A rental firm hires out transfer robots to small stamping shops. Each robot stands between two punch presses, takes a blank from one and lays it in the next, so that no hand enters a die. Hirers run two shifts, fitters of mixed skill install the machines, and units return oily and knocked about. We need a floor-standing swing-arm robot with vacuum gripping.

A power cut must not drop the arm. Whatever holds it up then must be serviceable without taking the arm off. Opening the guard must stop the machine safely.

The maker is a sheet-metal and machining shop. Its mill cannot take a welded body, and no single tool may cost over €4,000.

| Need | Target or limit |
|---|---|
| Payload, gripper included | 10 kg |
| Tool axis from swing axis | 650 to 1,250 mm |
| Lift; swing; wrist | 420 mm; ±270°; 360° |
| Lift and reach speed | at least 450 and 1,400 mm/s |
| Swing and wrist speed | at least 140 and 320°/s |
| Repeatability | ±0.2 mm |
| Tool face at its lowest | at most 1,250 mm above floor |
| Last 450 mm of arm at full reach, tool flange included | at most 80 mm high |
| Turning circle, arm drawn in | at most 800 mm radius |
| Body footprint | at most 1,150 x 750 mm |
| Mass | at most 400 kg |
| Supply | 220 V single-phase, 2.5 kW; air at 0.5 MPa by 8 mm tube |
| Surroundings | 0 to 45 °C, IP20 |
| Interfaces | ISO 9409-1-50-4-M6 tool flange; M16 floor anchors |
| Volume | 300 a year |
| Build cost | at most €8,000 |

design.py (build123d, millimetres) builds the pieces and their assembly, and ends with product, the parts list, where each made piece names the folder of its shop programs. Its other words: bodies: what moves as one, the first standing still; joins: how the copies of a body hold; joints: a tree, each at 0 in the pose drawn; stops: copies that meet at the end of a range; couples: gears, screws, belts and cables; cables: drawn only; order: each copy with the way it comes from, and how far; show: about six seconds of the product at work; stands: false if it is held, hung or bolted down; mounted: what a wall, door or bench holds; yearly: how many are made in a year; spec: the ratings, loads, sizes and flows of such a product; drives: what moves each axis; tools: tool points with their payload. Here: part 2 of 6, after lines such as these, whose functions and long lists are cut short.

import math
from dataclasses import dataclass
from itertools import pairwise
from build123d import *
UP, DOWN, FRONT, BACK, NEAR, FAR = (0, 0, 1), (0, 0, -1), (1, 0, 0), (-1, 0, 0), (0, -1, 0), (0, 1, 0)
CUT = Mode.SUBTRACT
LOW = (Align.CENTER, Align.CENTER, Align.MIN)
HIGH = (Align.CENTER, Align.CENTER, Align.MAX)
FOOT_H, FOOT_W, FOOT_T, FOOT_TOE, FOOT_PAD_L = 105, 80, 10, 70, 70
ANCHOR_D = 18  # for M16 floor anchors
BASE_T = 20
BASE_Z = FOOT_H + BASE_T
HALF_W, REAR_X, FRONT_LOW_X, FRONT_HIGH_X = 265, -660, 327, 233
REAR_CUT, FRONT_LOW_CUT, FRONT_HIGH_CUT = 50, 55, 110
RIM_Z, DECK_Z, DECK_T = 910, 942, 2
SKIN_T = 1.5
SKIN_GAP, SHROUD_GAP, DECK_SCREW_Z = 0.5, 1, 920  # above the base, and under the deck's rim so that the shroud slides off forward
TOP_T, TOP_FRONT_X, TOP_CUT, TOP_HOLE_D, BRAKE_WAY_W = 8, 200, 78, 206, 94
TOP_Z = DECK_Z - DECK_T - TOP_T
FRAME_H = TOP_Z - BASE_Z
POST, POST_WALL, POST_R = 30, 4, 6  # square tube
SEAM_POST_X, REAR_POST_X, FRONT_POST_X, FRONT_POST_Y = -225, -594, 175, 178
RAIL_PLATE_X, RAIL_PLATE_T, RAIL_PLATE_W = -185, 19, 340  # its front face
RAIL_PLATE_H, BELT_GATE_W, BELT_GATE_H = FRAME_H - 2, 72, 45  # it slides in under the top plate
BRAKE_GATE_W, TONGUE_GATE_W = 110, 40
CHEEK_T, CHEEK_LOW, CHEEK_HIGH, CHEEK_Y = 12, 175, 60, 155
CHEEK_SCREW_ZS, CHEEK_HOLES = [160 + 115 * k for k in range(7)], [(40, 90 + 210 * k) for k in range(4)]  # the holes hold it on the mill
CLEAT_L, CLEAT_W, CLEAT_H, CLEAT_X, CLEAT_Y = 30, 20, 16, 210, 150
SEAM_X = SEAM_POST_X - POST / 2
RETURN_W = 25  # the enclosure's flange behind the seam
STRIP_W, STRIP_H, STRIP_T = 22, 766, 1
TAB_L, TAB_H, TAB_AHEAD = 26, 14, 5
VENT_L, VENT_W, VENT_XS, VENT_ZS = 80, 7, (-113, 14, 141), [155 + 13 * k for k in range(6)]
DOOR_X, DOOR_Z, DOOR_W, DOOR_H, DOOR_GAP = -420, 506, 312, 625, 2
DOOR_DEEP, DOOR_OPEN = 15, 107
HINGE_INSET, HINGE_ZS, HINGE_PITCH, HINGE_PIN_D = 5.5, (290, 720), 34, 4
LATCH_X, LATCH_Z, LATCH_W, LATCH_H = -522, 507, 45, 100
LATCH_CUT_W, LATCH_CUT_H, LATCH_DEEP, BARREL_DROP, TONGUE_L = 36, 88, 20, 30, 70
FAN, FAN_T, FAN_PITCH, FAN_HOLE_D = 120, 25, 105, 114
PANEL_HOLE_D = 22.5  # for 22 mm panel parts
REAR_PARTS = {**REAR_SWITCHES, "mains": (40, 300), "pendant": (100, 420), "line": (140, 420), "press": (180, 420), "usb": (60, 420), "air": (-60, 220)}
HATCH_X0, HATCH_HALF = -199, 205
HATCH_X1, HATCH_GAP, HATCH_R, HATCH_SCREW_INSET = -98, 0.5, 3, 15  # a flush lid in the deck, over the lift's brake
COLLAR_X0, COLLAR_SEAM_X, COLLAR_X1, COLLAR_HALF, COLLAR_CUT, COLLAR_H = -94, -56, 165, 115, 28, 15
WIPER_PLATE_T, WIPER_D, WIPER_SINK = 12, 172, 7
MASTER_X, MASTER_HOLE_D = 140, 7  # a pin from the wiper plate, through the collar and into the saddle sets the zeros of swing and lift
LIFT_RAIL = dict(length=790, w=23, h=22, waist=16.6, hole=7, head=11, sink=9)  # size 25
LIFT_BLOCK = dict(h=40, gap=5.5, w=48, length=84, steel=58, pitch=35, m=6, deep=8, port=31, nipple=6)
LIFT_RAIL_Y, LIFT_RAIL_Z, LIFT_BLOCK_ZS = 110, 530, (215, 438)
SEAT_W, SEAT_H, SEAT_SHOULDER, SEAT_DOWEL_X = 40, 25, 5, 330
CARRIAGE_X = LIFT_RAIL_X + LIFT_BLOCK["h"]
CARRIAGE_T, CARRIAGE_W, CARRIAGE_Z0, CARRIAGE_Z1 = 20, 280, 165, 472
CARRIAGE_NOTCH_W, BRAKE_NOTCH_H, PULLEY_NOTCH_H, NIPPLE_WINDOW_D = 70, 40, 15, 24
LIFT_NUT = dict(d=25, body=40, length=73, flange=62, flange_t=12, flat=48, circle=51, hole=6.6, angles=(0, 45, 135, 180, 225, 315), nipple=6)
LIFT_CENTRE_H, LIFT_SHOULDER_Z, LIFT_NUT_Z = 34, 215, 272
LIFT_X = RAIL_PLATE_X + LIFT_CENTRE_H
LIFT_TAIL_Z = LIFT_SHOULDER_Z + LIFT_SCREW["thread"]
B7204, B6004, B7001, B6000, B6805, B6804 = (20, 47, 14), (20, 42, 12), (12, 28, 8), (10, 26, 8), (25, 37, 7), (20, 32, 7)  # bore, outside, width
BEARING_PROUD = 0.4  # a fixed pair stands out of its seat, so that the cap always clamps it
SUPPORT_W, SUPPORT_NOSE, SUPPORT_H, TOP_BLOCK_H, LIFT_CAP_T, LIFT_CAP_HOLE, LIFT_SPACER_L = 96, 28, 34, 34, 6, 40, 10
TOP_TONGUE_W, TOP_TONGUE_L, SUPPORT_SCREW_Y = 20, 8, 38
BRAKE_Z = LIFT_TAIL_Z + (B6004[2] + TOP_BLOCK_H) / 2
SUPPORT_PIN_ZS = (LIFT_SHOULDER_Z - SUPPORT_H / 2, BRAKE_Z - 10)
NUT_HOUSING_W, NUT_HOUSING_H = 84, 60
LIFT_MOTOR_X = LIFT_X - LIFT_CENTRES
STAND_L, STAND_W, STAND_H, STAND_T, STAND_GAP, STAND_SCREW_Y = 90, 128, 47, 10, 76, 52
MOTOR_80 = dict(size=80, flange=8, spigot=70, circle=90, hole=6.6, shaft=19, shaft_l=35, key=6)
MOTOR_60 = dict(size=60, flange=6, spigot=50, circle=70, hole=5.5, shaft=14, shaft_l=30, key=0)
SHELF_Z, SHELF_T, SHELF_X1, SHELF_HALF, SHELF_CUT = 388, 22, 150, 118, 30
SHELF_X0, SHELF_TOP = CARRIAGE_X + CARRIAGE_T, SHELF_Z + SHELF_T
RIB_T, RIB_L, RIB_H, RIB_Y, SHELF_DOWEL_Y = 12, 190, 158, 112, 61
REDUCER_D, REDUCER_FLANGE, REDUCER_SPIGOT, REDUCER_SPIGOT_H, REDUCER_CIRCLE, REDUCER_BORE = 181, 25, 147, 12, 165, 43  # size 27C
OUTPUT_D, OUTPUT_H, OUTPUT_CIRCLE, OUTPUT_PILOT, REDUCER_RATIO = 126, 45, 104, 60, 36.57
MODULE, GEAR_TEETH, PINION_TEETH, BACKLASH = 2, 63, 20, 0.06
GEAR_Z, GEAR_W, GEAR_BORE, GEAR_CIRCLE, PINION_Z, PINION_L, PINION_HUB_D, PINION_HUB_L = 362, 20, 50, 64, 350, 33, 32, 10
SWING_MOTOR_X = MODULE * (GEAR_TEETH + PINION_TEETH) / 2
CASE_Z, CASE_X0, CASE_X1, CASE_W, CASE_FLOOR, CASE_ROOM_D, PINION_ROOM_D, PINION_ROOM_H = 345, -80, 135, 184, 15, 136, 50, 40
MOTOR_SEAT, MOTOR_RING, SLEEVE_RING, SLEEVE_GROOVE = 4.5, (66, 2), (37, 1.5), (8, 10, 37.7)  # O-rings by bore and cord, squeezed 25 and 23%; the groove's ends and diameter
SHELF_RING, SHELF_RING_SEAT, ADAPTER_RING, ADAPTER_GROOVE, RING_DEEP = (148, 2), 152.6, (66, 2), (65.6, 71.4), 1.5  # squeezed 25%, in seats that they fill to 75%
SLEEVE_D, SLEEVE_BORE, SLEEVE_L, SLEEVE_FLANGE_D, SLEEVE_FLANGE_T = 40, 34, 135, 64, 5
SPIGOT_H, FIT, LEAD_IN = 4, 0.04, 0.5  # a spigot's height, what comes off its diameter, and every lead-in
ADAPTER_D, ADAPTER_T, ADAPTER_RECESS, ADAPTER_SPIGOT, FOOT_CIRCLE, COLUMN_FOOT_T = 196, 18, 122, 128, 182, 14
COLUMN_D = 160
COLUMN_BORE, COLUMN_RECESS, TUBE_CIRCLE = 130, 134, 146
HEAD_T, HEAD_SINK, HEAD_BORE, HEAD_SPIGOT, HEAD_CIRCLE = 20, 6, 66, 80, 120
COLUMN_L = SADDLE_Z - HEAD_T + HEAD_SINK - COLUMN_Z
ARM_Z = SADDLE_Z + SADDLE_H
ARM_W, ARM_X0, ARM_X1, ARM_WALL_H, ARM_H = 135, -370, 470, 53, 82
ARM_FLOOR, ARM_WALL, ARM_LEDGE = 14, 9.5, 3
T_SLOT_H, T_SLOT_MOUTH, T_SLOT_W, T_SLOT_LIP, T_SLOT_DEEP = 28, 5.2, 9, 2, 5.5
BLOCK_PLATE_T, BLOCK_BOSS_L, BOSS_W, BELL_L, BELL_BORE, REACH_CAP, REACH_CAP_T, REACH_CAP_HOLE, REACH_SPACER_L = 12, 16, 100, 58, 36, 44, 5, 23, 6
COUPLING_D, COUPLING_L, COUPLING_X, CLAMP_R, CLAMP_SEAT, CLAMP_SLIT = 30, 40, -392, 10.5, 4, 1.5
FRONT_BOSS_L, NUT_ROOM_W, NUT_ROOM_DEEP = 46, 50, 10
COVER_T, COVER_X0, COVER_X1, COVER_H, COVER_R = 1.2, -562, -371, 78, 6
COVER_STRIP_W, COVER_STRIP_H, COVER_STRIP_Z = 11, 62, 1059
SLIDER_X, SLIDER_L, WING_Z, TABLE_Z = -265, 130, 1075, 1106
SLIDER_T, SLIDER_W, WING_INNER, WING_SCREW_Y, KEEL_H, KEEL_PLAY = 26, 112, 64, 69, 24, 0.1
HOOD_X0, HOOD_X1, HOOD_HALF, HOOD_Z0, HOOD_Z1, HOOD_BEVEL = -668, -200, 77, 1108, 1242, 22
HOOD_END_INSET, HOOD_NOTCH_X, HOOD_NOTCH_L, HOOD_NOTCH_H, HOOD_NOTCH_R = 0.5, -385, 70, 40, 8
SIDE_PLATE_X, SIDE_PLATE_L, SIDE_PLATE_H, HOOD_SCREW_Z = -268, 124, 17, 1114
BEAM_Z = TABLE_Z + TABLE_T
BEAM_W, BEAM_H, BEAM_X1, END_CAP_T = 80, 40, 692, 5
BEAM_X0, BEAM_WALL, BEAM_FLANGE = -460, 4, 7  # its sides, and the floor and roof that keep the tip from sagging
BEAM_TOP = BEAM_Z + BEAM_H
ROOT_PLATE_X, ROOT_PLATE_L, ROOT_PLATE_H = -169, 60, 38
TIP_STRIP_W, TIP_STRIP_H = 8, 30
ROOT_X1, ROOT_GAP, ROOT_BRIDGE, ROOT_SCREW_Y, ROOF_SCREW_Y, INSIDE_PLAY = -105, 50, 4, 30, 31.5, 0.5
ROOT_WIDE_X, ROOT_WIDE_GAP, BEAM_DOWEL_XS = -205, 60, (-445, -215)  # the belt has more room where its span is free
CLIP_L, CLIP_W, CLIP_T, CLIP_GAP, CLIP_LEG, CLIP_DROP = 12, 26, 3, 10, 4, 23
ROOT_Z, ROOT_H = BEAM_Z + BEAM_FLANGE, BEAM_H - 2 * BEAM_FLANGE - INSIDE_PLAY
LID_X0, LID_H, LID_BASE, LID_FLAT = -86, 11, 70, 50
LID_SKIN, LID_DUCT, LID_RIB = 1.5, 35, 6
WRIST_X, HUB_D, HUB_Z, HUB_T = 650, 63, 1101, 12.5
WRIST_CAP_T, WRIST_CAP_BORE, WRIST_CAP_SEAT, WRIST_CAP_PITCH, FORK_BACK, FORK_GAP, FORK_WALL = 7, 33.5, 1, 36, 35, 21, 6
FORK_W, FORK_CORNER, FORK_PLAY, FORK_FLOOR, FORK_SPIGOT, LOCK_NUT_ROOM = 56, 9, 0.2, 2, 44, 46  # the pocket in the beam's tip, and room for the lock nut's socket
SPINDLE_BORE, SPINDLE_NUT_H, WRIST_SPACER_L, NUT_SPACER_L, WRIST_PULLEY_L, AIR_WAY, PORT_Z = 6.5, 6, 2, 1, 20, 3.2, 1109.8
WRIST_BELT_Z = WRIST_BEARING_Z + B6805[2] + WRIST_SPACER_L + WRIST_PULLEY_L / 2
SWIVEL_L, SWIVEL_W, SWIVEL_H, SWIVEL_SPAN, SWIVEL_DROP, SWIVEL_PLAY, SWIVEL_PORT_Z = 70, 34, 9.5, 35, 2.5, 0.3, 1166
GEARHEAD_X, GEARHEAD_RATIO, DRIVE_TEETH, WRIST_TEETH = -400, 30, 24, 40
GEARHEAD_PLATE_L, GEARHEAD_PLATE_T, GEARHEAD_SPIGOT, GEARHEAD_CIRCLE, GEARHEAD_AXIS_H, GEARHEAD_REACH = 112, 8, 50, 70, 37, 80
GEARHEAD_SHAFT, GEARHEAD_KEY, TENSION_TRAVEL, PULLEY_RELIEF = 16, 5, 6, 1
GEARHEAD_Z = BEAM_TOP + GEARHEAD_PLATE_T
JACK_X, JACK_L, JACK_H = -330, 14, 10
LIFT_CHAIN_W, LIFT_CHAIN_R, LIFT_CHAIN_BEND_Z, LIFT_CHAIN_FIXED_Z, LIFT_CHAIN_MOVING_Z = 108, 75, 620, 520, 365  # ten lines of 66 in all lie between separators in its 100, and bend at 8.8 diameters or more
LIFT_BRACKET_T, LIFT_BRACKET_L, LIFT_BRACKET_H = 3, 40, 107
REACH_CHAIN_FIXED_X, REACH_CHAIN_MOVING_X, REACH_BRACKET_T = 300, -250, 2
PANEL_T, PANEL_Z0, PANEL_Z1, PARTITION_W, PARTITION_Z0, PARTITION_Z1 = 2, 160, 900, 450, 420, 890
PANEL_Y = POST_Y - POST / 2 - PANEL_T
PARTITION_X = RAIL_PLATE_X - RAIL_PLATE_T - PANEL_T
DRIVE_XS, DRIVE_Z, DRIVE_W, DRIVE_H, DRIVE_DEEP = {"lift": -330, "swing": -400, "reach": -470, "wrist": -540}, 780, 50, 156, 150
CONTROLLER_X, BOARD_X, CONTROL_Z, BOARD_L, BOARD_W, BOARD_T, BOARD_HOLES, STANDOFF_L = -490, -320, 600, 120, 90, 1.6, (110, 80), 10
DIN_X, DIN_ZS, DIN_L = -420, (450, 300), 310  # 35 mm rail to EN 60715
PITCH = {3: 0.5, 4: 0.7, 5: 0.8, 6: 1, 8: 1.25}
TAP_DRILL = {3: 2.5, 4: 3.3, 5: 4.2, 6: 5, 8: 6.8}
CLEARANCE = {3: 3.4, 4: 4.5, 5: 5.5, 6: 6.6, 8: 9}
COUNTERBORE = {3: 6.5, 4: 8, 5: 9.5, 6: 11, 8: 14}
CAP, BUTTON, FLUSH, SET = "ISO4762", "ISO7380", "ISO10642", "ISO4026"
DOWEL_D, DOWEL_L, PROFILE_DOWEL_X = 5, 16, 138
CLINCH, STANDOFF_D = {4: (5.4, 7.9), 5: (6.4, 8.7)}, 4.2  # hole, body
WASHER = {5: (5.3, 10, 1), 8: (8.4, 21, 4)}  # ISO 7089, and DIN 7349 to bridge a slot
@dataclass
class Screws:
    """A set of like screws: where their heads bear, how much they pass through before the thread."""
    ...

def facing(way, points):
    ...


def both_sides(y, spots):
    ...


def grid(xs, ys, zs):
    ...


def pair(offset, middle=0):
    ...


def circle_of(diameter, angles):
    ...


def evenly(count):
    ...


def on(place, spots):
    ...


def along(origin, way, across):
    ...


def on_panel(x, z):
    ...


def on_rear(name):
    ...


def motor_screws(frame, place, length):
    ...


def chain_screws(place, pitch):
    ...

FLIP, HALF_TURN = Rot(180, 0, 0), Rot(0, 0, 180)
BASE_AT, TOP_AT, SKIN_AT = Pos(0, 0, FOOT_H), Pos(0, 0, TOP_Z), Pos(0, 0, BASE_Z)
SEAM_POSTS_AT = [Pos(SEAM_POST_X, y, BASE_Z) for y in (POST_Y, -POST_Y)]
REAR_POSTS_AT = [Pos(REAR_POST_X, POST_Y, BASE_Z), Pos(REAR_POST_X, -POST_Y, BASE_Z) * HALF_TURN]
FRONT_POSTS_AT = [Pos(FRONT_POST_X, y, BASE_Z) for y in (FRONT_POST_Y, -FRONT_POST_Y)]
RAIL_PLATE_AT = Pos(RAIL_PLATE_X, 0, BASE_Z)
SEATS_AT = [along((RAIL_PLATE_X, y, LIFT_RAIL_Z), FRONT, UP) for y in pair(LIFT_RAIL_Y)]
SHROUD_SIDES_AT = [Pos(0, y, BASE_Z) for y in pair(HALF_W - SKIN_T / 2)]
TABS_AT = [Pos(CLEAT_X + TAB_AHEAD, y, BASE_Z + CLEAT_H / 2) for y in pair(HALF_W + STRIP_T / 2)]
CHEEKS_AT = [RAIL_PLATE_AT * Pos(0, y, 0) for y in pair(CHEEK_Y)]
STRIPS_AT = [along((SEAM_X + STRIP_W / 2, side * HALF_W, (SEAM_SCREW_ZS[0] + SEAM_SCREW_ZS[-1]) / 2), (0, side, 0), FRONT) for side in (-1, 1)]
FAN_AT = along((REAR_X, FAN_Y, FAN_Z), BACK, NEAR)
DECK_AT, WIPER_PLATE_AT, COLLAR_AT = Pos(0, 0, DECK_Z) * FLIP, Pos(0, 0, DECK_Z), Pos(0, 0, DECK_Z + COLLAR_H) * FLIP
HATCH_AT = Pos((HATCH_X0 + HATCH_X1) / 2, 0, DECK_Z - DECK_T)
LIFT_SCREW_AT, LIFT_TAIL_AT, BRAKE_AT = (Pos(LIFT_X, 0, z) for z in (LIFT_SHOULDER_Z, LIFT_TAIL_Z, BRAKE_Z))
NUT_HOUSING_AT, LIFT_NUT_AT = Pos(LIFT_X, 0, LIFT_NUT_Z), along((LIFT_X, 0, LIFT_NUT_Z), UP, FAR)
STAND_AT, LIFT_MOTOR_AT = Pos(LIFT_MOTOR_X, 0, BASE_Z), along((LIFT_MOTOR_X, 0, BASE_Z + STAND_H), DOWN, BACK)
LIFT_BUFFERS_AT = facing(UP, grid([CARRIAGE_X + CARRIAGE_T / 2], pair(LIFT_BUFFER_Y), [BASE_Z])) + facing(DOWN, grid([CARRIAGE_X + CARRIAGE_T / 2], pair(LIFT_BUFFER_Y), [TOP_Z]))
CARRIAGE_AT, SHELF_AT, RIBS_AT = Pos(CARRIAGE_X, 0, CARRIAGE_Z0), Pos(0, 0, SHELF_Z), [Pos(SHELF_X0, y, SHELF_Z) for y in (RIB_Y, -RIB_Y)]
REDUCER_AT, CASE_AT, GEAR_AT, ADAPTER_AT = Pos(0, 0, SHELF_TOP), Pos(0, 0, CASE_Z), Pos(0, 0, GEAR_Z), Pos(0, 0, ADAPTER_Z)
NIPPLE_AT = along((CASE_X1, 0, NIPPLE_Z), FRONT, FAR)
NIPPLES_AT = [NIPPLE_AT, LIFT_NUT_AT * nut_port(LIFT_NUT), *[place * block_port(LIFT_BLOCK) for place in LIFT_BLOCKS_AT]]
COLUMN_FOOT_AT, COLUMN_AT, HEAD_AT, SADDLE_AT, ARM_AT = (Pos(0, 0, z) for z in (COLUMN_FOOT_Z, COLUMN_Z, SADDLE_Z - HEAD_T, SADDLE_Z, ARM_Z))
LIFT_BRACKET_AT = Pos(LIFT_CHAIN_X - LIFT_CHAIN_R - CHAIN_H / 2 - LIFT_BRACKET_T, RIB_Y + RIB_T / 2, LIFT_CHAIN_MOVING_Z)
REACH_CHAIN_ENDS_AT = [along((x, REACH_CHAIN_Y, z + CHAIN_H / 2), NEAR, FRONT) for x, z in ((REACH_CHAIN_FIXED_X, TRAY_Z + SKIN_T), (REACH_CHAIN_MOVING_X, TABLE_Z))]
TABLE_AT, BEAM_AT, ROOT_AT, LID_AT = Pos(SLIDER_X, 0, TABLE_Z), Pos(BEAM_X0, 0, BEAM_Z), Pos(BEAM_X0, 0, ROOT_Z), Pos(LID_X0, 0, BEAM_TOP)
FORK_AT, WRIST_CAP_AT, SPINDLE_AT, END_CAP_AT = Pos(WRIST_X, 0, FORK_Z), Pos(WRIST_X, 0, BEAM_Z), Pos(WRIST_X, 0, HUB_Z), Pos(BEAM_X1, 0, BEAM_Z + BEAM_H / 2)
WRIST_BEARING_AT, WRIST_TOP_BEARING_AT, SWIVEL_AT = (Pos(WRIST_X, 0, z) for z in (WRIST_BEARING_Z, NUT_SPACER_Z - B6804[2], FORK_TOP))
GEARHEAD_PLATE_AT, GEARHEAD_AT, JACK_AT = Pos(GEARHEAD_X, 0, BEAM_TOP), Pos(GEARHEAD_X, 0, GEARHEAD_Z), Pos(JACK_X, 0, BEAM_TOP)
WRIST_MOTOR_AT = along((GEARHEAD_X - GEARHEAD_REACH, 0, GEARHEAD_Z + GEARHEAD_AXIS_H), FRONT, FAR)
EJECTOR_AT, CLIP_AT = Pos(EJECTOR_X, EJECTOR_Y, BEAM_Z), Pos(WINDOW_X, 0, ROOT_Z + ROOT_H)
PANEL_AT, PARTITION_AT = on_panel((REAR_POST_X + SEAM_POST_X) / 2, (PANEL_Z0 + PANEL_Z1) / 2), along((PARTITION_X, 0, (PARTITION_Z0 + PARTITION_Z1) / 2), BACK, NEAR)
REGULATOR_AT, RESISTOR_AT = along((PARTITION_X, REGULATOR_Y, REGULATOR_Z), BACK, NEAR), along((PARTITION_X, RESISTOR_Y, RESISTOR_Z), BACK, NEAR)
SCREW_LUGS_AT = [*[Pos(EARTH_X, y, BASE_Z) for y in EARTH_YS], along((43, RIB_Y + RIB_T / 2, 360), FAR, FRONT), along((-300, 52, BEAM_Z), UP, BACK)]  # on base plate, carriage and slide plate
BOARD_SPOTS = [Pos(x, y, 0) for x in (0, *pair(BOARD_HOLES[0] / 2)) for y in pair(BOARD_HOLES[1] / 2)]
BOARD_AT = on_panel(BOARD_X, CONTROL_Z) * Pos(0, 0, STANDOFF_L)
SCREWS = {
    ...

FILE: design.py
    "Front boss screw": Screws(CAP, 6, 25, ARM_FLOOR, facing(DOWN, grid((ARM_X1 - FRONT_BOSS_L + 9, ARM_X1 - 12), pair(33), [ARM_Z]))),
    "Top strip screw": Screws(BUTTON, 4, 10, SKIN_T, facing(UP, grid((ARM_X0 + BLOCK_BOSS_L / 2, ARM_X1 - BLOCK_BOSS_L / 2), pair(30), [ARM_Z + ARM_H]))),
    "Cover screw": Screws(BUTTON, 4, 10, COVER_T + STRIP_T, both_sides(ARM_W / 2 + STRIP_T, [(COVER_X1 - COVER_STRIP_W / 2, z) for z in (1050, 1082)])),
    "Tray screw": Screws(BUTTON, 4, 6, SKIN_T, facing(FAR, grid((-340, -225, 225, 440), [ARM_W / 2 + SKIN_T], [ARM_Z + T_SLOT_H]))),
    "Reach chain foot screw": chain_screws(REACH_CHAIN_ENDS_AT[0], 24),
    "Reach chain head screw": chain_screws(REACH_CHAIN_ENDS_AT[1], 24),
    "Slide plate screw": Screws(CAP, 5, 20, 9.5, facing(UP, grid([SLIDER_X + x for x in (*pair(53), *pair(18))], pair(WING_SCREW_Y), [TABLE_Z + 9.5])), 5.5),
    "Beam screw": Screws(CAP, 6, 25, 8.5 + BEAM_FLANGE, facing(DOWN, grid((-400, -305, -215), pair(ROOT_SCREW_Y), [BEAM_Z - 8.5])), 6.5),
    "Root screw": Screws(BUTTON, 4, 6, SKIN_T, both_sides(BEAM_W / 2 + SKIN_T, [(x, BEAM_Z + BEAM_H / 2) for x in pair(21, ROOT_PLATE_X)])),
    "Roof screw": Screws(SET, 4, 8, 0, facing(UP, grid((-186, -149), pair(33), [ROOT_Z + ROOT_H + 8]))),
    "Clip screw": Screws(BUTTON, 4, 8, CLIP_T, [CLIP_AT * Pos(0, 0, CLIP_T)]),
    "Gearhead plate screw": Screws(CAP, 5, 16, GEARHEAD_PLATE_T + WASHER[5][2], facing(UP, grid(pair(44, GEARHEAD_X), pair(ROOF_SCREW_Y), [GEARHEAD_Z + WASHER[5][2]]))),
    "Gearhead screw": Screws(FLUSH, 5, 16, GEARHEAD_PLATE_T, on(GEARHEAD_PLATE_AT * FLIP, circle_of(GEARHEAD_CIRCLE, evenly(4)))),
    "Wrist motor screw": motor_screws(MOTOR_60, WRIST_MOTOR_AT, 16),
    "Input clamp screw": Screws(CAP, 3, 10, CLAMP_SEAT + CLAMP_SLIT / 2, [WRIST_MOTOR_AT * along((CLAMP_R, CLAMP_SEAT, 12), FAR, FRONT)]),
    "Drive pulley set screw": Screws(SET, 5, 6, 0, facing(NEAR, [(GEARHEAD_X, -GEARHEAD_SHAFT / 2 - 6, WRIST_BELT_Z + 14)])),
    "Jack block screw": Screws(CAP, 5, 16, JACK_H, facing(UP, grid([JACK_X], pair(ROOF_SCREW_Y), [BEAM_TOP + JACK_H]))),
    "Wrist jack screw": Screws(CAP, 4, 25, GEARHEAD_X + GEARHEAD_PLATE_L / 2 + 25 - JACK_X - JACK_L / 2, facing(FRONT, [(GEARHEAD_X + GEARHEAD_PLATE_L / 2 + 25, 0, BEAM_TOP + JACK_H / 2)])),
    "Wrist cap screw": Screws(CAP, 4, 10, 2 + FORK_FLOOR, facing(DOWN, grid(pair(WRIST_CAP_PITCH / 2, WRIST_X), pair(WRIST_CAP_PITCH / 2), [BEAM_Z - 2])), WRIST_CAP_T - 2),
    "Swivel screw": Screws(FLUSH, 3, 16, SWIVEL_H, on(SWIVEL_AT, [Pos(*spot) for spot in grid(pair(28), pair(11), [SWIVEL_H])])),
    "Port plug": Screws(SET, 5, 6, 0, facing(NEAR, [(WRIST_X, -HUB_D / 2, PORT_Z)])),
    "End cap screw": Screws(FLUSH, 3, 12, END_CAP_T, on(END_CAP_AT, facing(FRONT, grid([END_CAP_T], pair(34), pair(16))))),  # in the corners, where the beam has wall enough
    "Tip screw": Screws(BUTTON, 3, 5, STRIP_T, both_sides(BEAM_W / 2 + STRIP_T, [(BEAM_X1 - TIP_STRIP_W / 2, z) for z in pair(10, BEAM_Z + BEAM_H / 2)])),
    "Lid screw": Screws(FLUSH, 3, 16, LID_H, facing(UP, grid((-65, 260, 585), pair(LID_DUCT / 2 + LID_RIB / 2), [BEAM_TOP + LID_H]))),
    "Ejector screw": Screws(CAP, 4, 12, 5, on(EJECTOR_AT, [Pos(x, 0, 5) for x in pair(48)])),
    "Hood screw": Screws(BUTTON, 4, 10, COVER_T + REACH_BRACKET_T, both_sides(HOOD_HALF + REACH_BRACKET_T, [(x, HOOD_SCREW_Z) for x in pair(37, SIDE_PLATE_X)])),
    "Hood rear screw": Screws(BUTTON, 4, 10, COVER_T, facing(BACK, grid([HOOD_X0 + HOOD_END_INSET], pair(30), [HOOD_SCREW_Z]))),
    "Partition screw": Screws(CAP, 6, 16, PANEL_T, facing(BACK, grid([PARTITION_X], pair(70), (PARTITION_Z0 + 30, PARTITION_Z1 - 30)))),
    "Bay unit screw": Screws(BUTTON, 4, 8, 3, on(REGULATOR_AT, [Pos(x, 55, 3) for x in pair(14)]) + on(RESISTOR_AT, [Pos(0, y, 3) for y in pair(85)])),
    "Panel screw": Screws(BUTTON, 4, 8, PANEL_T, facing(NEAR, grid((REAR_POST_X, SEAM_POST_X), [PANEL_Y], (PANEL_Z0 + 20, (PANEL_Z0 + PANEL_Z1) / 2, PANEL_Z1 - 40)))),
    "Drive screw": Screws(BUTTON, 4, 8, 3, [on_panel(x, DRIVE_Z) * Pos(0, y, 3) for x in DRIVE_XS.values() for y in pair(86)] + on(on_panel(CONTROLLER_X, CONTROL_Z), [Pos(x, 0, 3) for x in pair(84)])),
    "DIN rail screw": Screws(BUTTON, 4, 6, 1, [on_panel(x, z) * Pos(0, 0, 1) for z in DIN_ZS for x in pair(DIN_L / 2 - 8, DIN_X)]),
    "Board screw": Screws(BUTTON, 3, 6, BOARD_T, on(BOARD_AT * Pos(0, 0, BOARD_T), BOARD_SPOTS)),
    "Earth screw": Screws(CAP, 6, 16, 1, [lug * Pos(0, 0, 1) for lug in SCREW_LUGS_AT]),
}
DOWELS = {  # each stands half in the piece before it
    "Seat dowel": [seat * Pos(-SEAT_DOWEL_X, 0, 0) for seat in SEATS_AT],
    "Support dowel": facing(FRONT, grid([RAIL_PLATE_X], [-SUPPORT_SCREW_Y], SUPPORT_PIN_ZS)),
    "Datum dowel": facing(BACK, grid([CARRIAGE_X], [(LIFT_BLOCK["w"] + DOWEL_D) / 2 - LIFT_RAIL_Y], LIFT_BLOCK_ZS)),  # against the near rail's blocks
    "Shelf dowel": facing(FRONT, [(SHELF_X0, -SHELF_DOWEL_Y, SHELF_Z + SHELF_T / 2)]),
    "Saddle dowel": [SADDLE_AT * Pos(HEAD_CIRCLE / 2, 0, 0)],
    "Profile dowel": [ARM_AT * Pos(-PROFILE_DOWEL_X, 0, 0)],
    "Slider dowel": [TABLE_AT * Pos(0, -WING_SCREW_Y, 0)],
    "Beam dowel": [Pos(BEAM_DOWEL_XS[0], 0, BEAM_Z)],
}
DIAMOND_PINS = {
    "Seat diamond pin": [seat * Pos(SEAT_DOWEL_X, 0, 0) * FLIP for seat in SEATS_AT],
    "Support diamond pin": [along((RAIL_PLATE_X, SUPPORT_SCREW_Y, z), BACK, FAR) for z in SUPPORT_PIN_ZS],
    "Shelf diamond pin": [along((SHELF_X0, SHELF_DOWEL_Y, SHELF_Z + SHELF_T / 2), BACK, FAR)],
    "Adapter dowel": [ADAPTER_AT * Pos(OUTPUT_CIRCLE / 2, 0, 0)],
    "Column dowel": [COLUMN_FOOT_AT * Pos(FOOT_CIRCLE / 2, 0, 0) * FLIP],
    "Tube diamond pin": [COLUMN_AT * Pos(TUBE_CIRCLE / 2, 0, 0), COLUMN_AT * Pos(TUBE_CIRCLE / 2, 0, COLUMN_L) * FLIP],
    "Profile diamond pin": [ARM_AT * Pos(PROFILE_DOWEL_X, 0, 0) * FLIP],
    "Slider diamond pin": [along((SLIDER_X, WING_SCREW_Y, TABLE_Z), DOWN, FAR)],
    "Beam diamond pin": [Pos(BEAM_DOWEL_XS[1], 0, BEAM_Z) * FLIP],
}
PINS = {**DOWELS, **DIAMOND_PINS}


def behind(sheet, *names):
    """Where clinch nuts sit for these screws: on the far side of the sheet that follows their grip."""
    return [seat * Pos(0, 0, -SCREWS[name].grip - sheet) * FLIP for name in names for seat in SCREWS[name].seats]


ENCLOSURE_NUTS_AT = behind(0, "Enclosure screw") + behind(SKIN_T, "Deck screw")
TRAY_NUTS_AT, PANEL_NUTS_AT, PARTITION_NUTS_AT = behind(SKIN_T, "Reach chain foot screw", "Tray connector screw"), behind(PANEL_T, "Drive screw", "DIN rail screw"), behind(PANEL_T, "Bay unit screw")
LIFT_BRACKET_NUTS_AT, REACH_BRACKET_NUTS_AT = behind(LIFT_BRACKET_T, "Lift chain head screw", "Carriage connector screw"), behind(REACH_BRACKET_T, "Reach chain head screw")
STANDOFFS_AT = on(on_panel(BOARD_X, CONTROL_Z) * Pos(0, 0, -PANEL_T), BOARD_SPOTS)


# ---- Features that many pieces share; "at" is the place of the piece that is being built
def sink(spots, at, d, depth, start=0):
    with Locations(*[at.inverse() * spot * Pos(0, 0, -start) for spot in spots]):
        Cylinder(d / 2, depth, align=HIGH, mode=CUT)


def clear(at, *names):
    """Clearance holes, with their counterbores or countersinks."""
    for screws in (SCREWS[name] for name in names):
        sink(screws.seats, at, CLEARANCE[screws.m], screws.grip)
        if screws.sink:
            sink(screws.seats, at, COUNTERBORE[screws.m], screws.sink, -screws.sink)
        if screws.standard == FLUSH:
            with Locations(*on(at.inverse(), screws.seats)):
                Cone(screws.m / 2, 1.12 * screws.m, 0.62 * screws.m, align=HIGH, mode=CUT)


def thread(spots, at, m, depth, start=0):
    """A tapped hole, and the drilled hole that runs on under it."""
    sink(spots, at, m, depth, start)
    sink(spots, at, TAP_DRILL[m], math.ceil(2.5 * PITCH[m]), start + depth)


def tap(at, *names, depth=None):
    for screws in (SCREWS[name] for name in names):
        thread(screws.seats, at, screws.m, depth or math.ceil(screws.length - screws.grip + 2 * PITCH[screws.m]), screws.grip)


def ream(at, *names, depth=DOWEL_L / 2 + 1):
    for name in names:
        sink(PINS[name], at, DOWEL_D, 2 * depth, -depth)


def bore(spot, d, depth):
    """A seat with its lead-in, sunk into the face at spot."""
    with Locations(spot):
        Cylinder(d / 2, depth, align=HIGH, mode=CUT)
        Cone(d / 2, d / 2 + LEAD_IN, LEAD_IN, align=HIGH, mode=CUT)


def block(xs, ys, zs, mode=Mode.ADD):
    with Locations((min(xs), min(ys), min(zs))):
        Box(abs(xs[1] - xs[0]), abs(ys[1] - ys[0]), abs(zs[1] - zs[0]), align=Align.MIN, mode=mode)


def rod(d, z0, z1, x=0, y=0, mode=Mode.ADD):
    with Locations((x, y, z0)):
        Cylinder(d / 2, z1 - z0, align=LOW, mode=mode)


def groove(z0, z1, d):
    with BuildSketch(Plane.XY.offset(z0)) as ring:
        Circle(d)
        Circle(d / 2, mode=CUT)
    extrude(ring.sketch, amount=z1 - z0, mode=CUT)


def shape(points, plane=Plane.XY, corner=0):
    with BuildSketch(plane) as sketch:
        area = sum(a[0] * b[1] - a[1] * b[0] for a, b in zip(points, [*points[1:], points[0]]))
        Polygon(*(points if area > 0 else points[::-1]), align=None)
        if corner:
            fillet(sketch.vertices(), corner)
    return sketch.sketch


def slots(plane, spots, length, width):
    with BuildSketch(plane) as sketch:
        with Locations(*spots):
            SlotOverall(length, width)
    return sketch.sketch


def mirrored(half):
    """The whole outline of a section that is symmetric about its second axis."""
    return [*half, *[(-u, v) for u, v in half[::-1]]]


def plan(x0, x1, half, rear_cut, front_cut):
    """A rectangle with cut corners, anticlockwise from the rear of its near side."""
    near = [(x0, rear_cut - half), (x0 + rear_cut, -half), (x1 - front_cut, -half), (x1, front_cut - half)]
    return list(dict.fromkeys([*near, *[(x, -y) for x, y in near[::-1]]]))


def inset(points, offsets):
    """The corners of an anticlockwise outline whose sides have moved inward, each by its own offset."""
    points, corners = [Vector(point) for point in points], []
    for k, point in enumerate(points):
        before, after = (point - points[k - 1]).normalized(), (points[(k + 1) % len(points)] - point).normalized()
        turn = before.cross(after).Z
        corner = point + (after * offsets[k - 1] - before * offsets[k]) / turn
        corners.append((corner.X, corner.Y))
    return corners


def folded(points, t, plane):
    """The section of a bent sheet whose outside runs anticlockwise through points; a third figure is an inside radius other than t."""
    outer, count = [point[:2] for point in points], len(points)
    inner = [None, *[inset(outer[k - 1:k + 2], [t] * 3)[1] for k in range(1, count - 1)], None]
    for end, beside, sign in ((0, 1, 1), (-1, -2, -1)):
        way = (Vector(outer[beside]) - Vector(outer[end])).normalized() * sign
        inner[end] = (outer[end][0] - way.Y * t, outer[end][1] + way.X * t)
    with BuildSketch(plane) as sketch:
        Polygon(*outer, *inner[::-1], align=None)
        for point, inside in zip(points[1:-1], inner[1:-1]):
            radius = point[2] if len(point) > 2 else t
            fillet(sketch.vertices().sort_by_distance(inside)[0], radius)
            fillet(sketch.vertices().sort_by_distance(point[:2])[0], radius + t)
    return sketch.sketch


def flange(a, b, t, height, wider=(0, 0)):
    """A flange bent up by 90 degrees, at a radius of t, from the edge a to b of a sheet that lies on z = 0 to its left."""
    way, length = (Vector(b) - Vector(a)).normalized(), (Vector(b) - Vector(a)).length
    plane = Plane(Vector(a), x_dir=(way.Y, -way.X, 0), z_dir=-way)
    with BuildSketch(plane) as bend:
        with Locations((0, 2 * t)):
            Circle(2 * t)
            Circle(t, mode=CUT)
        Rectangle(2 * t, 2 * t, align=Align.MIN, mode=Mode.INTERSECT)
    extrude(bend.sketch, amount=-length)
    extrude(shape([(t, 2 * t), (2 * t, 2 * t), (2 * t, height), (t, height)], plane.offset(wider[0])), amount=-length - sum(wider))


def pan(outline, t, height, bare=()):
    """A sheet with a flange on each side of its outline but the bare ones; a relief of t is left at each corner."""
    floor = inset(outline, [0 if k in bare else 2 * t for k in range(len(outline))])
    extrude(shape(floor), amount=t)
    for k in (k for k in range(len(floor)) if k not in bare):
        a, b = Vector(floor[k]), Vector(floor[(k + 1) % len(floor)])
        trims = [0 if side % len(floor) in bare else t / 2 for side in (k - 1, k + 1)]
        way = (b - a).normalized()
        flange(a + way * trims[0], b - way * trims[1], t, height, [1.4 * trim for trim in trims])


def stepped(*steps):
    """Half the section of a turned piece from (diameter, z) corners; a third figure chamfers that corner."""
    corners, points = [Vector(step[0] / 2, step[1]) for step in steps], []
    for k, (step, corner) in enumerate(zip(steps, corners)):
        sides = [corner + (other - corner).normalized() * step[2] for other in (corners[k - 1], corners[(k + 1) % len(steps)])] if len(step) > 2 else [corner]
        points += [(round(point.X, 3), round(point.Y, 3)) for point in sides]
    return points


def involute(teeth):
    """A spur gear's outline, 20 degrees, with a tooth on +x."""
    pitch, angle = MODULE * teeth / 2, math.radians(20)
    base, root, tip = pitch * math.cos(angle), pitch - 1.25 * MODULE, pitch + MODULE

    def flank(radius, side):
        roll = math.acos(min(1, base / radius))
        half = (math.pi * MODULE / 2 - BACKLASH) / (2 * pitch) + math.tan(angle) - angle - math.tan(roll) + roll
        return Vector(radius * math.cos(half), side * radius * math.sin(half))

    start, step = max(base, root + 0.3 * MODULE), 360 / teeth
    heel = flank(start, 1).normalized().rotate(Axis.Z, math.degrees(0.08 * MODULE / root)) * root
    with BuildLine() as tooth:
        for side in (-1, 1):
            Line((heel.X, side * heel.Y), flank(start, side))
            Spline(*[flank(start + (tip - start) * k / 5, side) for k in range(6)])
        ThreePointArc(flank(tip, -1), (tip, 0), flank(tip, 1))
        ThreePointArc(heel, Vector(root, 0).rotate(Axis.Z, step / 2), Vector(heel.X, -heel.Y).rotate(Axis.Z, step))
    return Face(Wire([edge.rotate(Axis.Z, step * k) for k in range(teeth) for edge in tooth.edges()]))


# ---- Frame: one weldment. The lift is built on the rail plate, which is machined on its own and bolted to the cheeks
def make_base_plate():
    with BuildPart() as plate:
        extrude(shape(plan(REAR_X, FRONT_LOW_X, HALF_W, REAR_CUT, FRONT_LOW_CUT)), amount=BASE_T)
        tap(BASE_AT, "Stand screw", "Earth screw", depth=BASE_T)
        thread(LIFT_BUFFERS_AT[:2], BASE_AT, 8, BASE_T)
    return plate.part


def make_foot():
    with BuildPart() as foot:
        height = FOOT_H - FOOT_T
        extrude(shape([(-FOOT_T, 0), (FOOT_TOE, 0), (FOOT_TOE, FOOT_T), (0, FOOT_T), (0, height), (-FOOT_T, height)], Plane.YZ), amount=FOOT_W / 2, both=True)
        rod(ANCHOR_D, 0, FOOT_T, y=FOOT_TOE / 2, mode=CUT)
    return foot.part


def make_foot_pad():
    with BuildPart() as pad:
        with BuildSketch():
            Rectangle(FOOT_W, FOOT_PAD_L, align=(Align.CENTER, Align.MAX))
        extrude(amount=FOOT_T)
    return pad.part


def post_section():
    with BuildSketch() as section:
        RectangleRounded(POST, POST, POST_R)
        RectangleRounded(POST - 2 * POST_WALL, POST - 2 * POST_WALL, POST_R - POST_WALL, mode=CUT)
    return section.sketch


def make_seam_post():
    with BuildPart() as post:  # one piece for both sides
        extrude(post_section(), amount=FRAME_H)
        tap(SEAM_POSTS_AT[0], "Seam screw", "Panel screw")
        tap(SEAM_POSTS_AT[1], "Seam screw")
        clear(SEAM_POSTS_AT[0], "Enclosure screw")
    return post.part


def make_rear_post():
    with BuildPart() as post:
        extrude(post_section(), amount=FRAME_H)
        tap(REAR_POSTS_AT[0], "Panel screw")
        tap(REAR_POSTS_AT[1], "Guard screw")
    return post.part


def make_front_post():
    with BuildPart() as post:
        extrude(post_section(), amount=FRAME_H)
        tap(FRONT_POSTS_AT[0], "Lift chain foot screw")
    return post.part


def make_rail_plate():
    brake, tongue = BRAKE_Z - 2 - BASE_Z, BRAKE_Z - TOP_BLOCK_H - 4 - BASE_Z
    with BuildPart() as plate:  # one milled face carries the rails' seats and the screw's supports
        half = [(BELT_GATE_W / 2, BELT_GATE_H), (BELT_GATE_W / 2, 0), (RAIL_PLATE_W / 2, 0), (RAIL_PLATE_W / 2, RAIL_PLATE_H),
                (BRAKE_GATE_W / 2, RAIL_PLATE_H), (BRAKE_GATE_W / 2, brake), (TONGUE_GATE_W / 2, brake), (TONGUE_GATE_W / 2, tongue)]
        extrude(shape(mirrored(half), Plane.YZ), amount=-RAIL_PLATE_T)
        clear(RAIL_PLATE_AT, "Cheek screw")
        tap(RAIL_PLATE_AT, "Lift rail screw", "Lift support screw", "Partition screw", "Lift jack screw", depth=RAIL_PLATE_T)
        ream(RAIL_PLATE_AT, "Support dowel", "Support diamond pin", "Seat dowel", "Seat diamond pin")
    return plate.part


def make_rail_seat():
    with BuildPart() as seat:
        edge, top = LIFT_RAIL["w"] / 2, SEAT_H + SEAT_SHOULDER
        extrude(shape([(-SEAT_W / 2, 0), (SEAT_W / 2, 0), (SEAT_W / 2, top), (edge, top), (edge, SEAT_H), (-SEAT_W / 2, SEAT_H)], Plane.YZ), amount=LIFT_RAIL["length"] / 2, both=True)
        clear(SEATS_AT[0], "Lift rail screw")
        ream(SEATS_AT[0], "Seat dowel", "Seat diamond pin", depth=SEAT_H)
    return seat.part


def make_cheek():
    with BuildPart() as cheek:
        extrude(shape([(0, 0), (CHEEK_LOW, 0), (CHEEK_LOW, 25), (CHEEK_HIGH, FRAME_H), (0, FRAME_H)], Plane.XZ), amount=CHEEK_T / 2, both=True)
        sink(facing(FAR, [(x, CHEEK_T / 2, z) for x, z in CHEEK_HOLES]), Pos(), CLEARANCE[6], CHEEK_T)
        tap(CHEEKS_AT[0], "Cheek screw")
    return cheek.part


def make_top_plate():
    half, x0 = HALF_W - SKIN_T, REAR_POST_X - POST / 2
    with BuildPart() as plate:
        with BuildSketch():
            Polygon(*plan(x0, TOP_FRONT_X, half, 0, TOP_CUT), align=None)
            Circle(TOP_HOLE_D / 2, mode=CUT)
            with Locations((LIFT_X / 2, 0)):  # the lift's brake goes in and out here
                SlotCenterToCenter(-LIFT_X, BRAKE_WAY_W, mode=CUT)
            with Locations((DOOR_X, 0)):  # over the electrical bay
                RectangleRounded(DOOR_W - 20, 2 * (half - 45), 20, mode=CUT)
            with Locations(*[(SEAM_X - 5, y) for y in pair(half)]):  # the enclosure's flanges pass here
                Rectangle(10, 2 * RETURN_W, mode=CUT)
        extrude(amount=TOP_T)
        tap(TOP_AT, "Wiper plate screw", "Deck lid screw")
        thread(LIFT_BUFFERS_AT[2:], TOP_AT, 8, TOP_T)
    return plate.part


def make_cleat():
    with BuildPart() as cleat:
        Box(CLEAT_H, CLEAT_L, CLEAT_W, align=HIGH)
        thread([Pos()], Pos(), 5, CLEAT_W)
    return cleat.part

# ---- Skins
def make_enclosure():
    x1, height = SEAM_X, TOP_Z - 1 - BASE_Z
    far = [(x1, HALF_W - RETURN_W), (x1, HALF_W), (REAR_X + REAR_CUT, HALF_W), (REAR_X, HALF_W - REAR_CUT)]
    with BuildPart() as enclosure:
        extrude(folded([*far, *[(x, -y) for x, y in far[::-1]]], SKIN_T, Plane.XY.offset(SKIN_GAP)), amount=height - SKIN_GAP)
        with BuildSketch(Plane.XZ.offset(HALF_W)):
            with Locations((DOOR_X, DOOR_Z - BASE_Z)):
                Rectangle(DOOR_W + 2 * DOOR_GAP, DOOR_H + 2 * DOOR_GAP)
        extrude(amount=-SKIN_T, mode=CUT)
        sink([FAN_AT], SKIN_AT, FAN_HOLE_D, SKIN_T)
        sink([on_rear(name) for name in REAR_PARTS], SKIN_AT, PANEL_HOLE_D, SKIN_T)
        sink(ENCLOSURE_NUTS_AT, SKIN_AT, CLINCH[5][0], SKIN_T)
        clear(SKIN_AT, "Hinge screw", "Enclosure foot screw", "Fan screw")
    return enclosure.part


SHROUD_TOP = RIM_Z - BASE_Z - SHROUD_GAP
FRONT_LEAN = (FRONT_LOW_X - FRONT_HIGH_X) / (RIM_Z - BASE_Z)
FACET_LEAN = FRONT_LEAN + (FRONT_HIGH_CUT - FRONT_LOW_CUT) / (RIM_Z - BASE_Z)
FACETS = {side: Plane((FRONT_LOW_X - FRONT_LOW_CUT, side * HALF_W, 0), z_dir=(1, side, FACET_LEAN)) for side in (-1, 1)}
CORNER_X = FRONT_LOW_X - FRONT_LOW_CUT + SKIN_T - SKIN_T * math.hypot(1, 1, FACET_LEAN)  # where the insides of side and facet meet, at the base


def shroud_body(inward):
    """All that lies behind the shroud's front, less inward: a face that leans back, and two facets that widen upward."""
    with BuildPart() as body:
        block((0, FRONT_LOW_X + 10), pair(HALF_W), (SKIN_GAP, SHROUD_TOP))
        for face in (Plane((FRONT_LOW_X, 0, 0), z_dir=(1, 0, FRONT_LEAN)), *FACETS.values()):
            split(bisect_by=face.offset(-inward), keep=Keep.BOTTOM)
        fillet(body.edges().filter_by(lambda edge: abs(edge.center().Y) < HALF_W - 1 and edge.bounding_box().size.Z > SHROUD_TOP / 2), 2 * SKIN_T - inward)
    return body.part


def make_shroud_front():
    outside, inside = shroud_body(0), shroud_body(SKIN_T)
    with BuildPart() as front:
        add(outside)
        add(inside, mode=CUT)
        for side, facet in FACETS.items():
            split(bisect_by=Plane((CORNER_X, side * (HALF_W - SKIN_T), 0), z_dir=side * facet.z_dir.cross(Vector(-FACET_LEAN, 0, 1))))
    return front.part


def make_shroud_side():
    with BuildPart() as side:
        with BuildSketch(Plane.XZ):
            Polygon((SEAM_X, SKIN_GAP), *[(CORNER_X - FACET_LEAN * z, z) for z in (SKIN_GAP, SHROUD_TOP)], (SEAM_X, SHROUD_TOP), align=None)
            with Locations(*[(x, z - BASE_Z) for x in VENT_XS for z in VENT_ZS]):
                SlotOverall(VENT_L, VENT_W, mode=CUT)
        extrude(amount=SKIN_T / 2, both=True)
        clear(SHROUD_SIDES_AT[0], "Seam screw", "Shroud screw")
    return side.part


def make_seam_strip():
    with BuildPart() as strip:
        Box(STRIP_W, STRIP_H, STRIP_T, align=LOW)
        clear(STRIPS_AT[0], "Seam screw")
    return strip.part


def make_shroud_tab():
    with BuildPart() as tab:
        Box(TAB_L, STRIP_T, TAB_H)
        clear(TABS_AT[0], "Shroud screw")
    return tab.part


def hatch_outline(gap):
    with BuildSketch() as outline:
        RectangleRounded(HATCH_X1 - HATCH_X0 + 2 * gap, 2 * (HATCH_HALF + gap), HATCH_R + gap)
    return outline.sketch


def make_deck():
    outline = plan(REAR_X, FRONT_HIGH_X, HALF_W, REAR_CUT, FRONT_HIGH_CUT)
    with BuildPart() as deck:  # built face down
        pan(inset(outline, [-DECK_T - 0.4] * 7 + [-DECK_T]), DECK_T, DECK_Z - RIM_Z)
        rod(COLUMN_D + 10, 0, DECK_T, mode=CUT)
        extrude(Pos(HATCH_AT.position.X, 0) * hatch_outline(HATCH_GAP), amount=DECK_T, mode=CUT)
        clear(DECK_AT, "Wiper plate screw", "Deck screw")
    return deck.part


def make_deck_lid():
    with BuildPart() as lid:  # it lies on the top plate; with the arm let down on its buffers and swung aside, the brake is changed from above
        extrude(hatch_outline(0), amount=DECK_T)
        clear(HATCH_AT, "Deck lid screw")
    return lid.part


def make_door():
    x, y = DOOR_W / 2, DOOR_H / 2
    with BuildPart() as door:
        pan([(-x, -y), (x, -y), (x, y), (-x, y)], SKIN_T, DOOR_DEEP, bare=[1])
        edge, reach = x - 2 * SKIN_T, (HINGE_ZS[1] - HINGE_ZS[0]) / 2 - 40
        block((edge - SKIN_T, x), pair(reach + 2), (0, SKIN_T), CUT)
        block((edge - SKIN_T, edge), pair(reach), (0, SKIN_T))
        flange((edge, -reach), (edge, reach), SKIN_T, DOOR_DEEP)
        with BuildSketch():
            with Locations((LATCH_X - DOOR_X, DOOR_Z - LATCH_Z)):
                Rectangle(LATCH_CUT_W + 0.4, LATCH_CUT_H + 0.4)
        extrude(amount=SKIN_T, mode=CUT)
    return door.part


def make_wiper_plate():
    outline = plan(COLLAR_X0, COLLAR_X1, COLLAR_HALF, 0, COLLAR_CUT)
    with BuildPart() as plate:
        extrude(shape(inset(outline, [SKIN_T, SKIN_T + 0.5, SKIN_T, SKIN_T + 0.5, SKIN_T, SKIN_T + 0.5]), corner=3), amount=WIPER_PLATE_T)
        rod(COLUMN_D + 3, 0, WIPER_PLATE_T, mode=CUT)
        bore(Pos(0, 0, WIPER_PLATE_T), WIPER_D, WIPER_SINK)
        clear(WIPER_PLATE_AT, "Wiper plate screw")
        tap(WIPER_PLATE_AT, "Collar screw")
        rod(DOWEL_D, 0, WIPER_PLATE_T, x=MASTER_X, mode=CUT)
    return plate.part


def make_collar_front():
    with BuildPart() as cover:  # built face down
        pan(plan(COLLAR_SEAM_X, COLLAR_X1, COLLAR_HALF, 0, COLLAR_CUT), SKIN_T, COLLAR_H - 0.5, bare=[5])
        rod(COLUMN_D + 3, 0, SKIN_T, mode=CUT)
        rod(MASTER_HOLE_D, 0, SKIN_T, x=MASTER_X, mode=CUT)
        clear(COLLAR_AT, "Collar screw")
    return cover.part


def make_collar_rear():
    with BuildPart() as cover:  # built face down
        pan(plan(COLLAR_X0, COLLAR_SEAM_X - 0.5, COLLAR_HALF, 0, 0), SKIN_T, COLLAR_H - 0.5, bare=[1])
        rod(COLUMN_D + 3, 0, SKIN_T, mode=CUT)
        clear(COLLAR_AT, "Collar screw")
    return cover.part


def make_panel():
    with BuildPart() as panel:
        with BuildSketch():
            RectangleRounded(SEAM_POST_X - REAR_POST_X + POST, PANEL_Z1 - PANEL_Z0, 5)
        extrude(amount=-PANEL_T)
        clear(PANEL_AT, "Panel screw")
        sink(PANEL_NUTS_AT, PANEL_AT, CLINCH[4][0], PANEL_T)
        sink(STANDOFFS_AT, PANEL_AT, STANDOFF_D, PANEL_T, -PANEL_T)
    return panel.part


def make_partition():
    with BuildPart() as partition:
        with BuildSketch():
            RectangleRounded(PARTITION_W, PARTITION_Z1 - PARTITION_Z0, 5)
        extrude(amount=-PANEL_T)
        clear(PARTITION_AT, "Partition screw")
        sink(SCREWS["Cheek screw"].seats, PARTITION_AT, 14, PANEL_T, -PANEL_T)  # for their heads
        sink(PARTITION_NUTS_AT, PARTITION_AT, CLINCH[4][0], PANEL_T)
    return partition.part


def make_io_board():
    with BuildPart() as board:
        with BuildSketch():
            Rectangle(BOARD_L, BOARD_W)
            with Locations(*BOARD_SPOTS):
                Circle(3.2 / 2, mode=CUT)
        extrude(amount=BOARD_T)
    return board.part


# ---- Lift
def support_outline():
    return shape([(-LIFT_CENTRE_H, -SUPPORT_W / 2), (SUPPORT_NOSE, -SUPPORT_W / 2), (SUPPORT_NOSE, SUPPORT_W / 2), (-LIFT_CENTRE_H, SUPPORT_W / 2)], corner=2)


def make_lift_bearing_block():
    with BuildPart() as support:
        extrude(Pos(0, 0, -BEARING_PROUD) * support_outline(), amount=BEARING_PROUD - SUPPORT_H)
        rod(LIFT_CAP_HOLE, -SUPPORT_H, 0, mode=CUT)
        bore(Pos(0, 0, -BEARING_PROUD), B7204[1], 2 * B7204[2] - BEARING_PROUD)
        tap(LIFT_SCREW_AT, "Lift cap screw")
        clear(LIFT_SCREW_AT, "Lift support screw")
        ream(LIFT_SCREW_AT, "Support dowel", "Support diamond pin")
    return support.part


def make_lift_bearing_cap():
    with BuildPart() as cap:
        with BuildSketch():
            RectangleRounded(2 * SUPPORT_NOSE - 2, 2 * SUPPORT_NOSE + 2, 6)
            Circle(LIFT_CAP_HOLE / 2, mode=CUT)
        extrude(amount=LIFT_CAP_T)
        clear(LIFT_SCREW_AT, "Lift cap screw")
    return cap.part


def make_lift_top_block():
    top, rear = BRAKE_Z - LIFT_TAIL_Z, -LIFT_CENTRE_H
    with BuildPart() as support:  # the bearing's outer ring floats in it; a tongue takes the brake's rear screw
        extrude(Pos(0, 0, top) * support_outline(), amount=-TOP_BLOCK_H)
        block((rear - TOP_TONGUE_L - 1, rear), pair(TOP_TONGUE_W / 2), (top - TOP_BLOCK_H, top))
        fillet(support.edges().filter_by(Axis.Z).filter_by_position(Axis.X, rear - 0.1, rear + 0.1).filter_by_position(Axis.Y, *pair(TOP_TONGUE_W)), TOP_TONGUE_L)
        bore(Pos(0, 0, top), B6004[1], TOP_BLOCK_H)
        clear(LIFT_TAIL_AT, "Lift support screw")
        tap(LIFT_TAIL_AT, "Brake screw")
        ream(LIFT_TAIL_AT, "Support dowel", "Support diamond pin")
    return support.part


def spacer_section(bearing, length, shaft=None):
    inside, outside = (shaft or bearing[0]) + 0.1, math.floor(ring_shoulder(bearing))
    return stepped((inside, 0), (outside, 0), (outside, length, 0.3), (inside, length, 0.3))


def make_lift_spacer():
    with BuildPart() as spacer:
        revolve(shape(spacer_section(B7204, LIFT_SPACER_L), Plane.XZ))
    return spacer.part


def make_nut_housing():
    with BuildPart() as housing:
        with BuildSketch():
            RectangleRounded(2 * (CARRIAGE_X - LIFT_X), NUT_HOUSING_W, 3)
        extrude(amount=NUT_HOUSING_H)
        bore(FLIP, LIFT_NUT["body"] + 0.5, NUT_HOUSING_H)
        tap(NUT_HOUSING_AT, "Lift nut screw", "Nut housing screw")
    return housing.part


def make_motor_stand():
    with BuildPart() as stand:
        with BuildSketch():
            RectangleRounded(STAND_L, STAND_W, 4)
        extrude(amount=STAND_H)
        block(pair(STAND_L / 2), pair(STAND_GAP / 2), (0, STAND_H - STAND_T), CUT)
        bore(Pos(0, 0, STAND_H), MOTOR_80["spigot"], STAND_T)
        extrude(slots(Plane.XY, [(seat.position.X - LIFT_MOTOR_X, seat.position.Y) for seat in SCREWS["Stand screw"].seats], 19, 11), amount=STAND_H, mode=CUT)
        tap(STAND_AT, "Lift motor screw")
    return stand.part


def make_carriage_plate():
    height = CARRIAGE_Z1 - CARRIAGE_Z0
    with BuildPart() as plate:
        with BuildSketch(Plane.YZ):
            RectangleRounded(CARRIAGE_W, height, 10, align=(Align.CENTER, Align.MIN))
            for z, notch in ((0, PULLEY_NOTCH_H), (height, BRAKE_NOTCH_H)):
                with Locations((0, z)):
                    RectangleRounded(CARRIAGE_NOTCH_W, 2 * notch, 11, mode=CUT)
            with Locations((0, NIPPLES_AT[1].position.Z - CARRIAGE_Z0)):
                Circle(NIPPLE_WINDOW_D / 2, mode=CUT)
        extrude(amount=CARRIAGE_T)
        clear(CARRIAGE_AT, "Carriage screw", "Nut housing screw", "Shelf screw", "Rib screw")
        ream(CARRIAGE_AT, "Datum dowel", "Shelf dowel", "Shelf diamond pin")
    return plate.part


def make_shelf():
    with BuildPart() as shelf:
        extrude(shape(plan(SHELF_X0, SHELF_X1, SHELF_HALF, 0, SHELF_CUT)), amount=SHELF_T)
        for face in (Pos(0, 0, SHELF_T), FLIP):  # an O-ring lies round the reducer's spigot, and one round the gear case's
            sink([face], Pos(), SHELF_RING_SEAT, RING_DEEP)
            bore(face * Pos(0, 0, -RING_DEEP), REDUCER_SPIGOT, SHELF_T)
        tap(SHELF_AT, "Reducer screw", "Gear case screw", depth=SHELF_T)
        tap(SHELF_AT, "Shelf screw")
        clear(SHELF_AT, "Rib top screw")
        ream(SHELF_AT, "Shelf dowel", "Shelf diamond pin")
    return shelf.part


def make_carriage_rib():
    with BuildPart() as rib:
        extrude(shape([(0, 0), (0, -RIB_H), (15, -RIB_H), (RIB_L, -15), (RIB_L, 0)], Plane.XZ), amount=RIB_T / 2, both=True)
        tap(RIBS_AT[0], "Rib screw", "Rib top screw")
        tap(RIBS_AT[0], "Lift bracket screw", "Earth screw", depth=RIB_T)
    return rib.part


def make_lift_chain_bracket():
    reach = FRONT_POST_Y + LIFT_CHAIN_W / 2 - RIB_Y - RIB_T / 2
    with BuildPart() as bracket:
        extrude(folded([(0, reach), (0, 0), (LIFT_BRACKET_L, 0)], LIFT_BRACKET_T, Plane.XY), amount=LIFT_BRACKET_H, dir=DOWN)
        clear(LIFT_BRACKET_AT, "Lift bracket screw")
        sink(LIFT_BRACKET_NUTS_AT, LIFT_BRACKET_AT, CLINCH[4][0], LIFT_BRACKET_T)
    return bracket.part


# ---- Swing
def make_gear_case():
    height = SHELF_Z - CASE_Z
    with BuildPart() as case:  # one sealed bath with the reducer, filled with fluid grease 00 up to the relief valve in the adapter; its screws' threads are blind or lie outside the O-rings
        with BuildSketch():
            with Locations(((CASE_X0 + CASE_X1) / 2, 0)):
                RectangleRounded(CASE_X1 - CASE_X0, CASE_W, 20)
        extrude(amount=height)
        rod(REDUCER_SPIGOT - 0.15, height, height + SPIGOT_H)
        chamfer(case.edges().group_by(Axis.Z)[-1], LEAD_IN)
        rod(CASE_ROOM_D, CASE_FLOOR, height + SPIGOT_H, mode=CUT)
        rod(PINION_ROOM_D, 0, PINION_ROOM_H, x=SWING_MOTOR_X, mode=CUT)
        bore(Pos(SWING_MOTOR_X, 0, 0) * FLIP, MOTOR_80["spigot"], MOTOR_SEAT)
        bore(FLIP, SLEEVE_D, CASE_FLOOR)
        clear(CASE_AT, "Gear case screw")
        tap(CASE_AT, "Swing motor screw", "Sleeve screw")
        tap(CASE_AT, "Drain plug", depth=CASE_FLOOR)
        sink([NIPPLE_AT], CASE_AT, 6, 8)
        sink([NIPPLE_AT], CASE_AT, TAP_DRILL[6], CASE_X1 - SWING_MOTOR_X)
    return case.part


GEAR_SECTION = stepped((GEAR_BORE, 0, LEAD_IN), (MODULE * (GEAR_TEETH + 2), 0), (MODULE * (GEAR_TEETH + 2), GEAR_W), (GEAR_BORE, GEAR_W, LEAD_IN))
PINION_SECTION = stepped((MOTOR_80["shaft"], 0, LEAD_IN), (PINION_HUB_D, 0, LEAD_IN), (PINION_HUB_D, PINION_HUB_L), (MODULE * (PINION_TEETH + 2), PINION_HUB_L), (MODULE * (PINION_TEETH + 2), PINION_L), (MOTOR_80["shaft"], PINION_L))
KEYWAY_TOP = MOTOR_80["shaft"] / 2 + 2.8  # DIN 6885
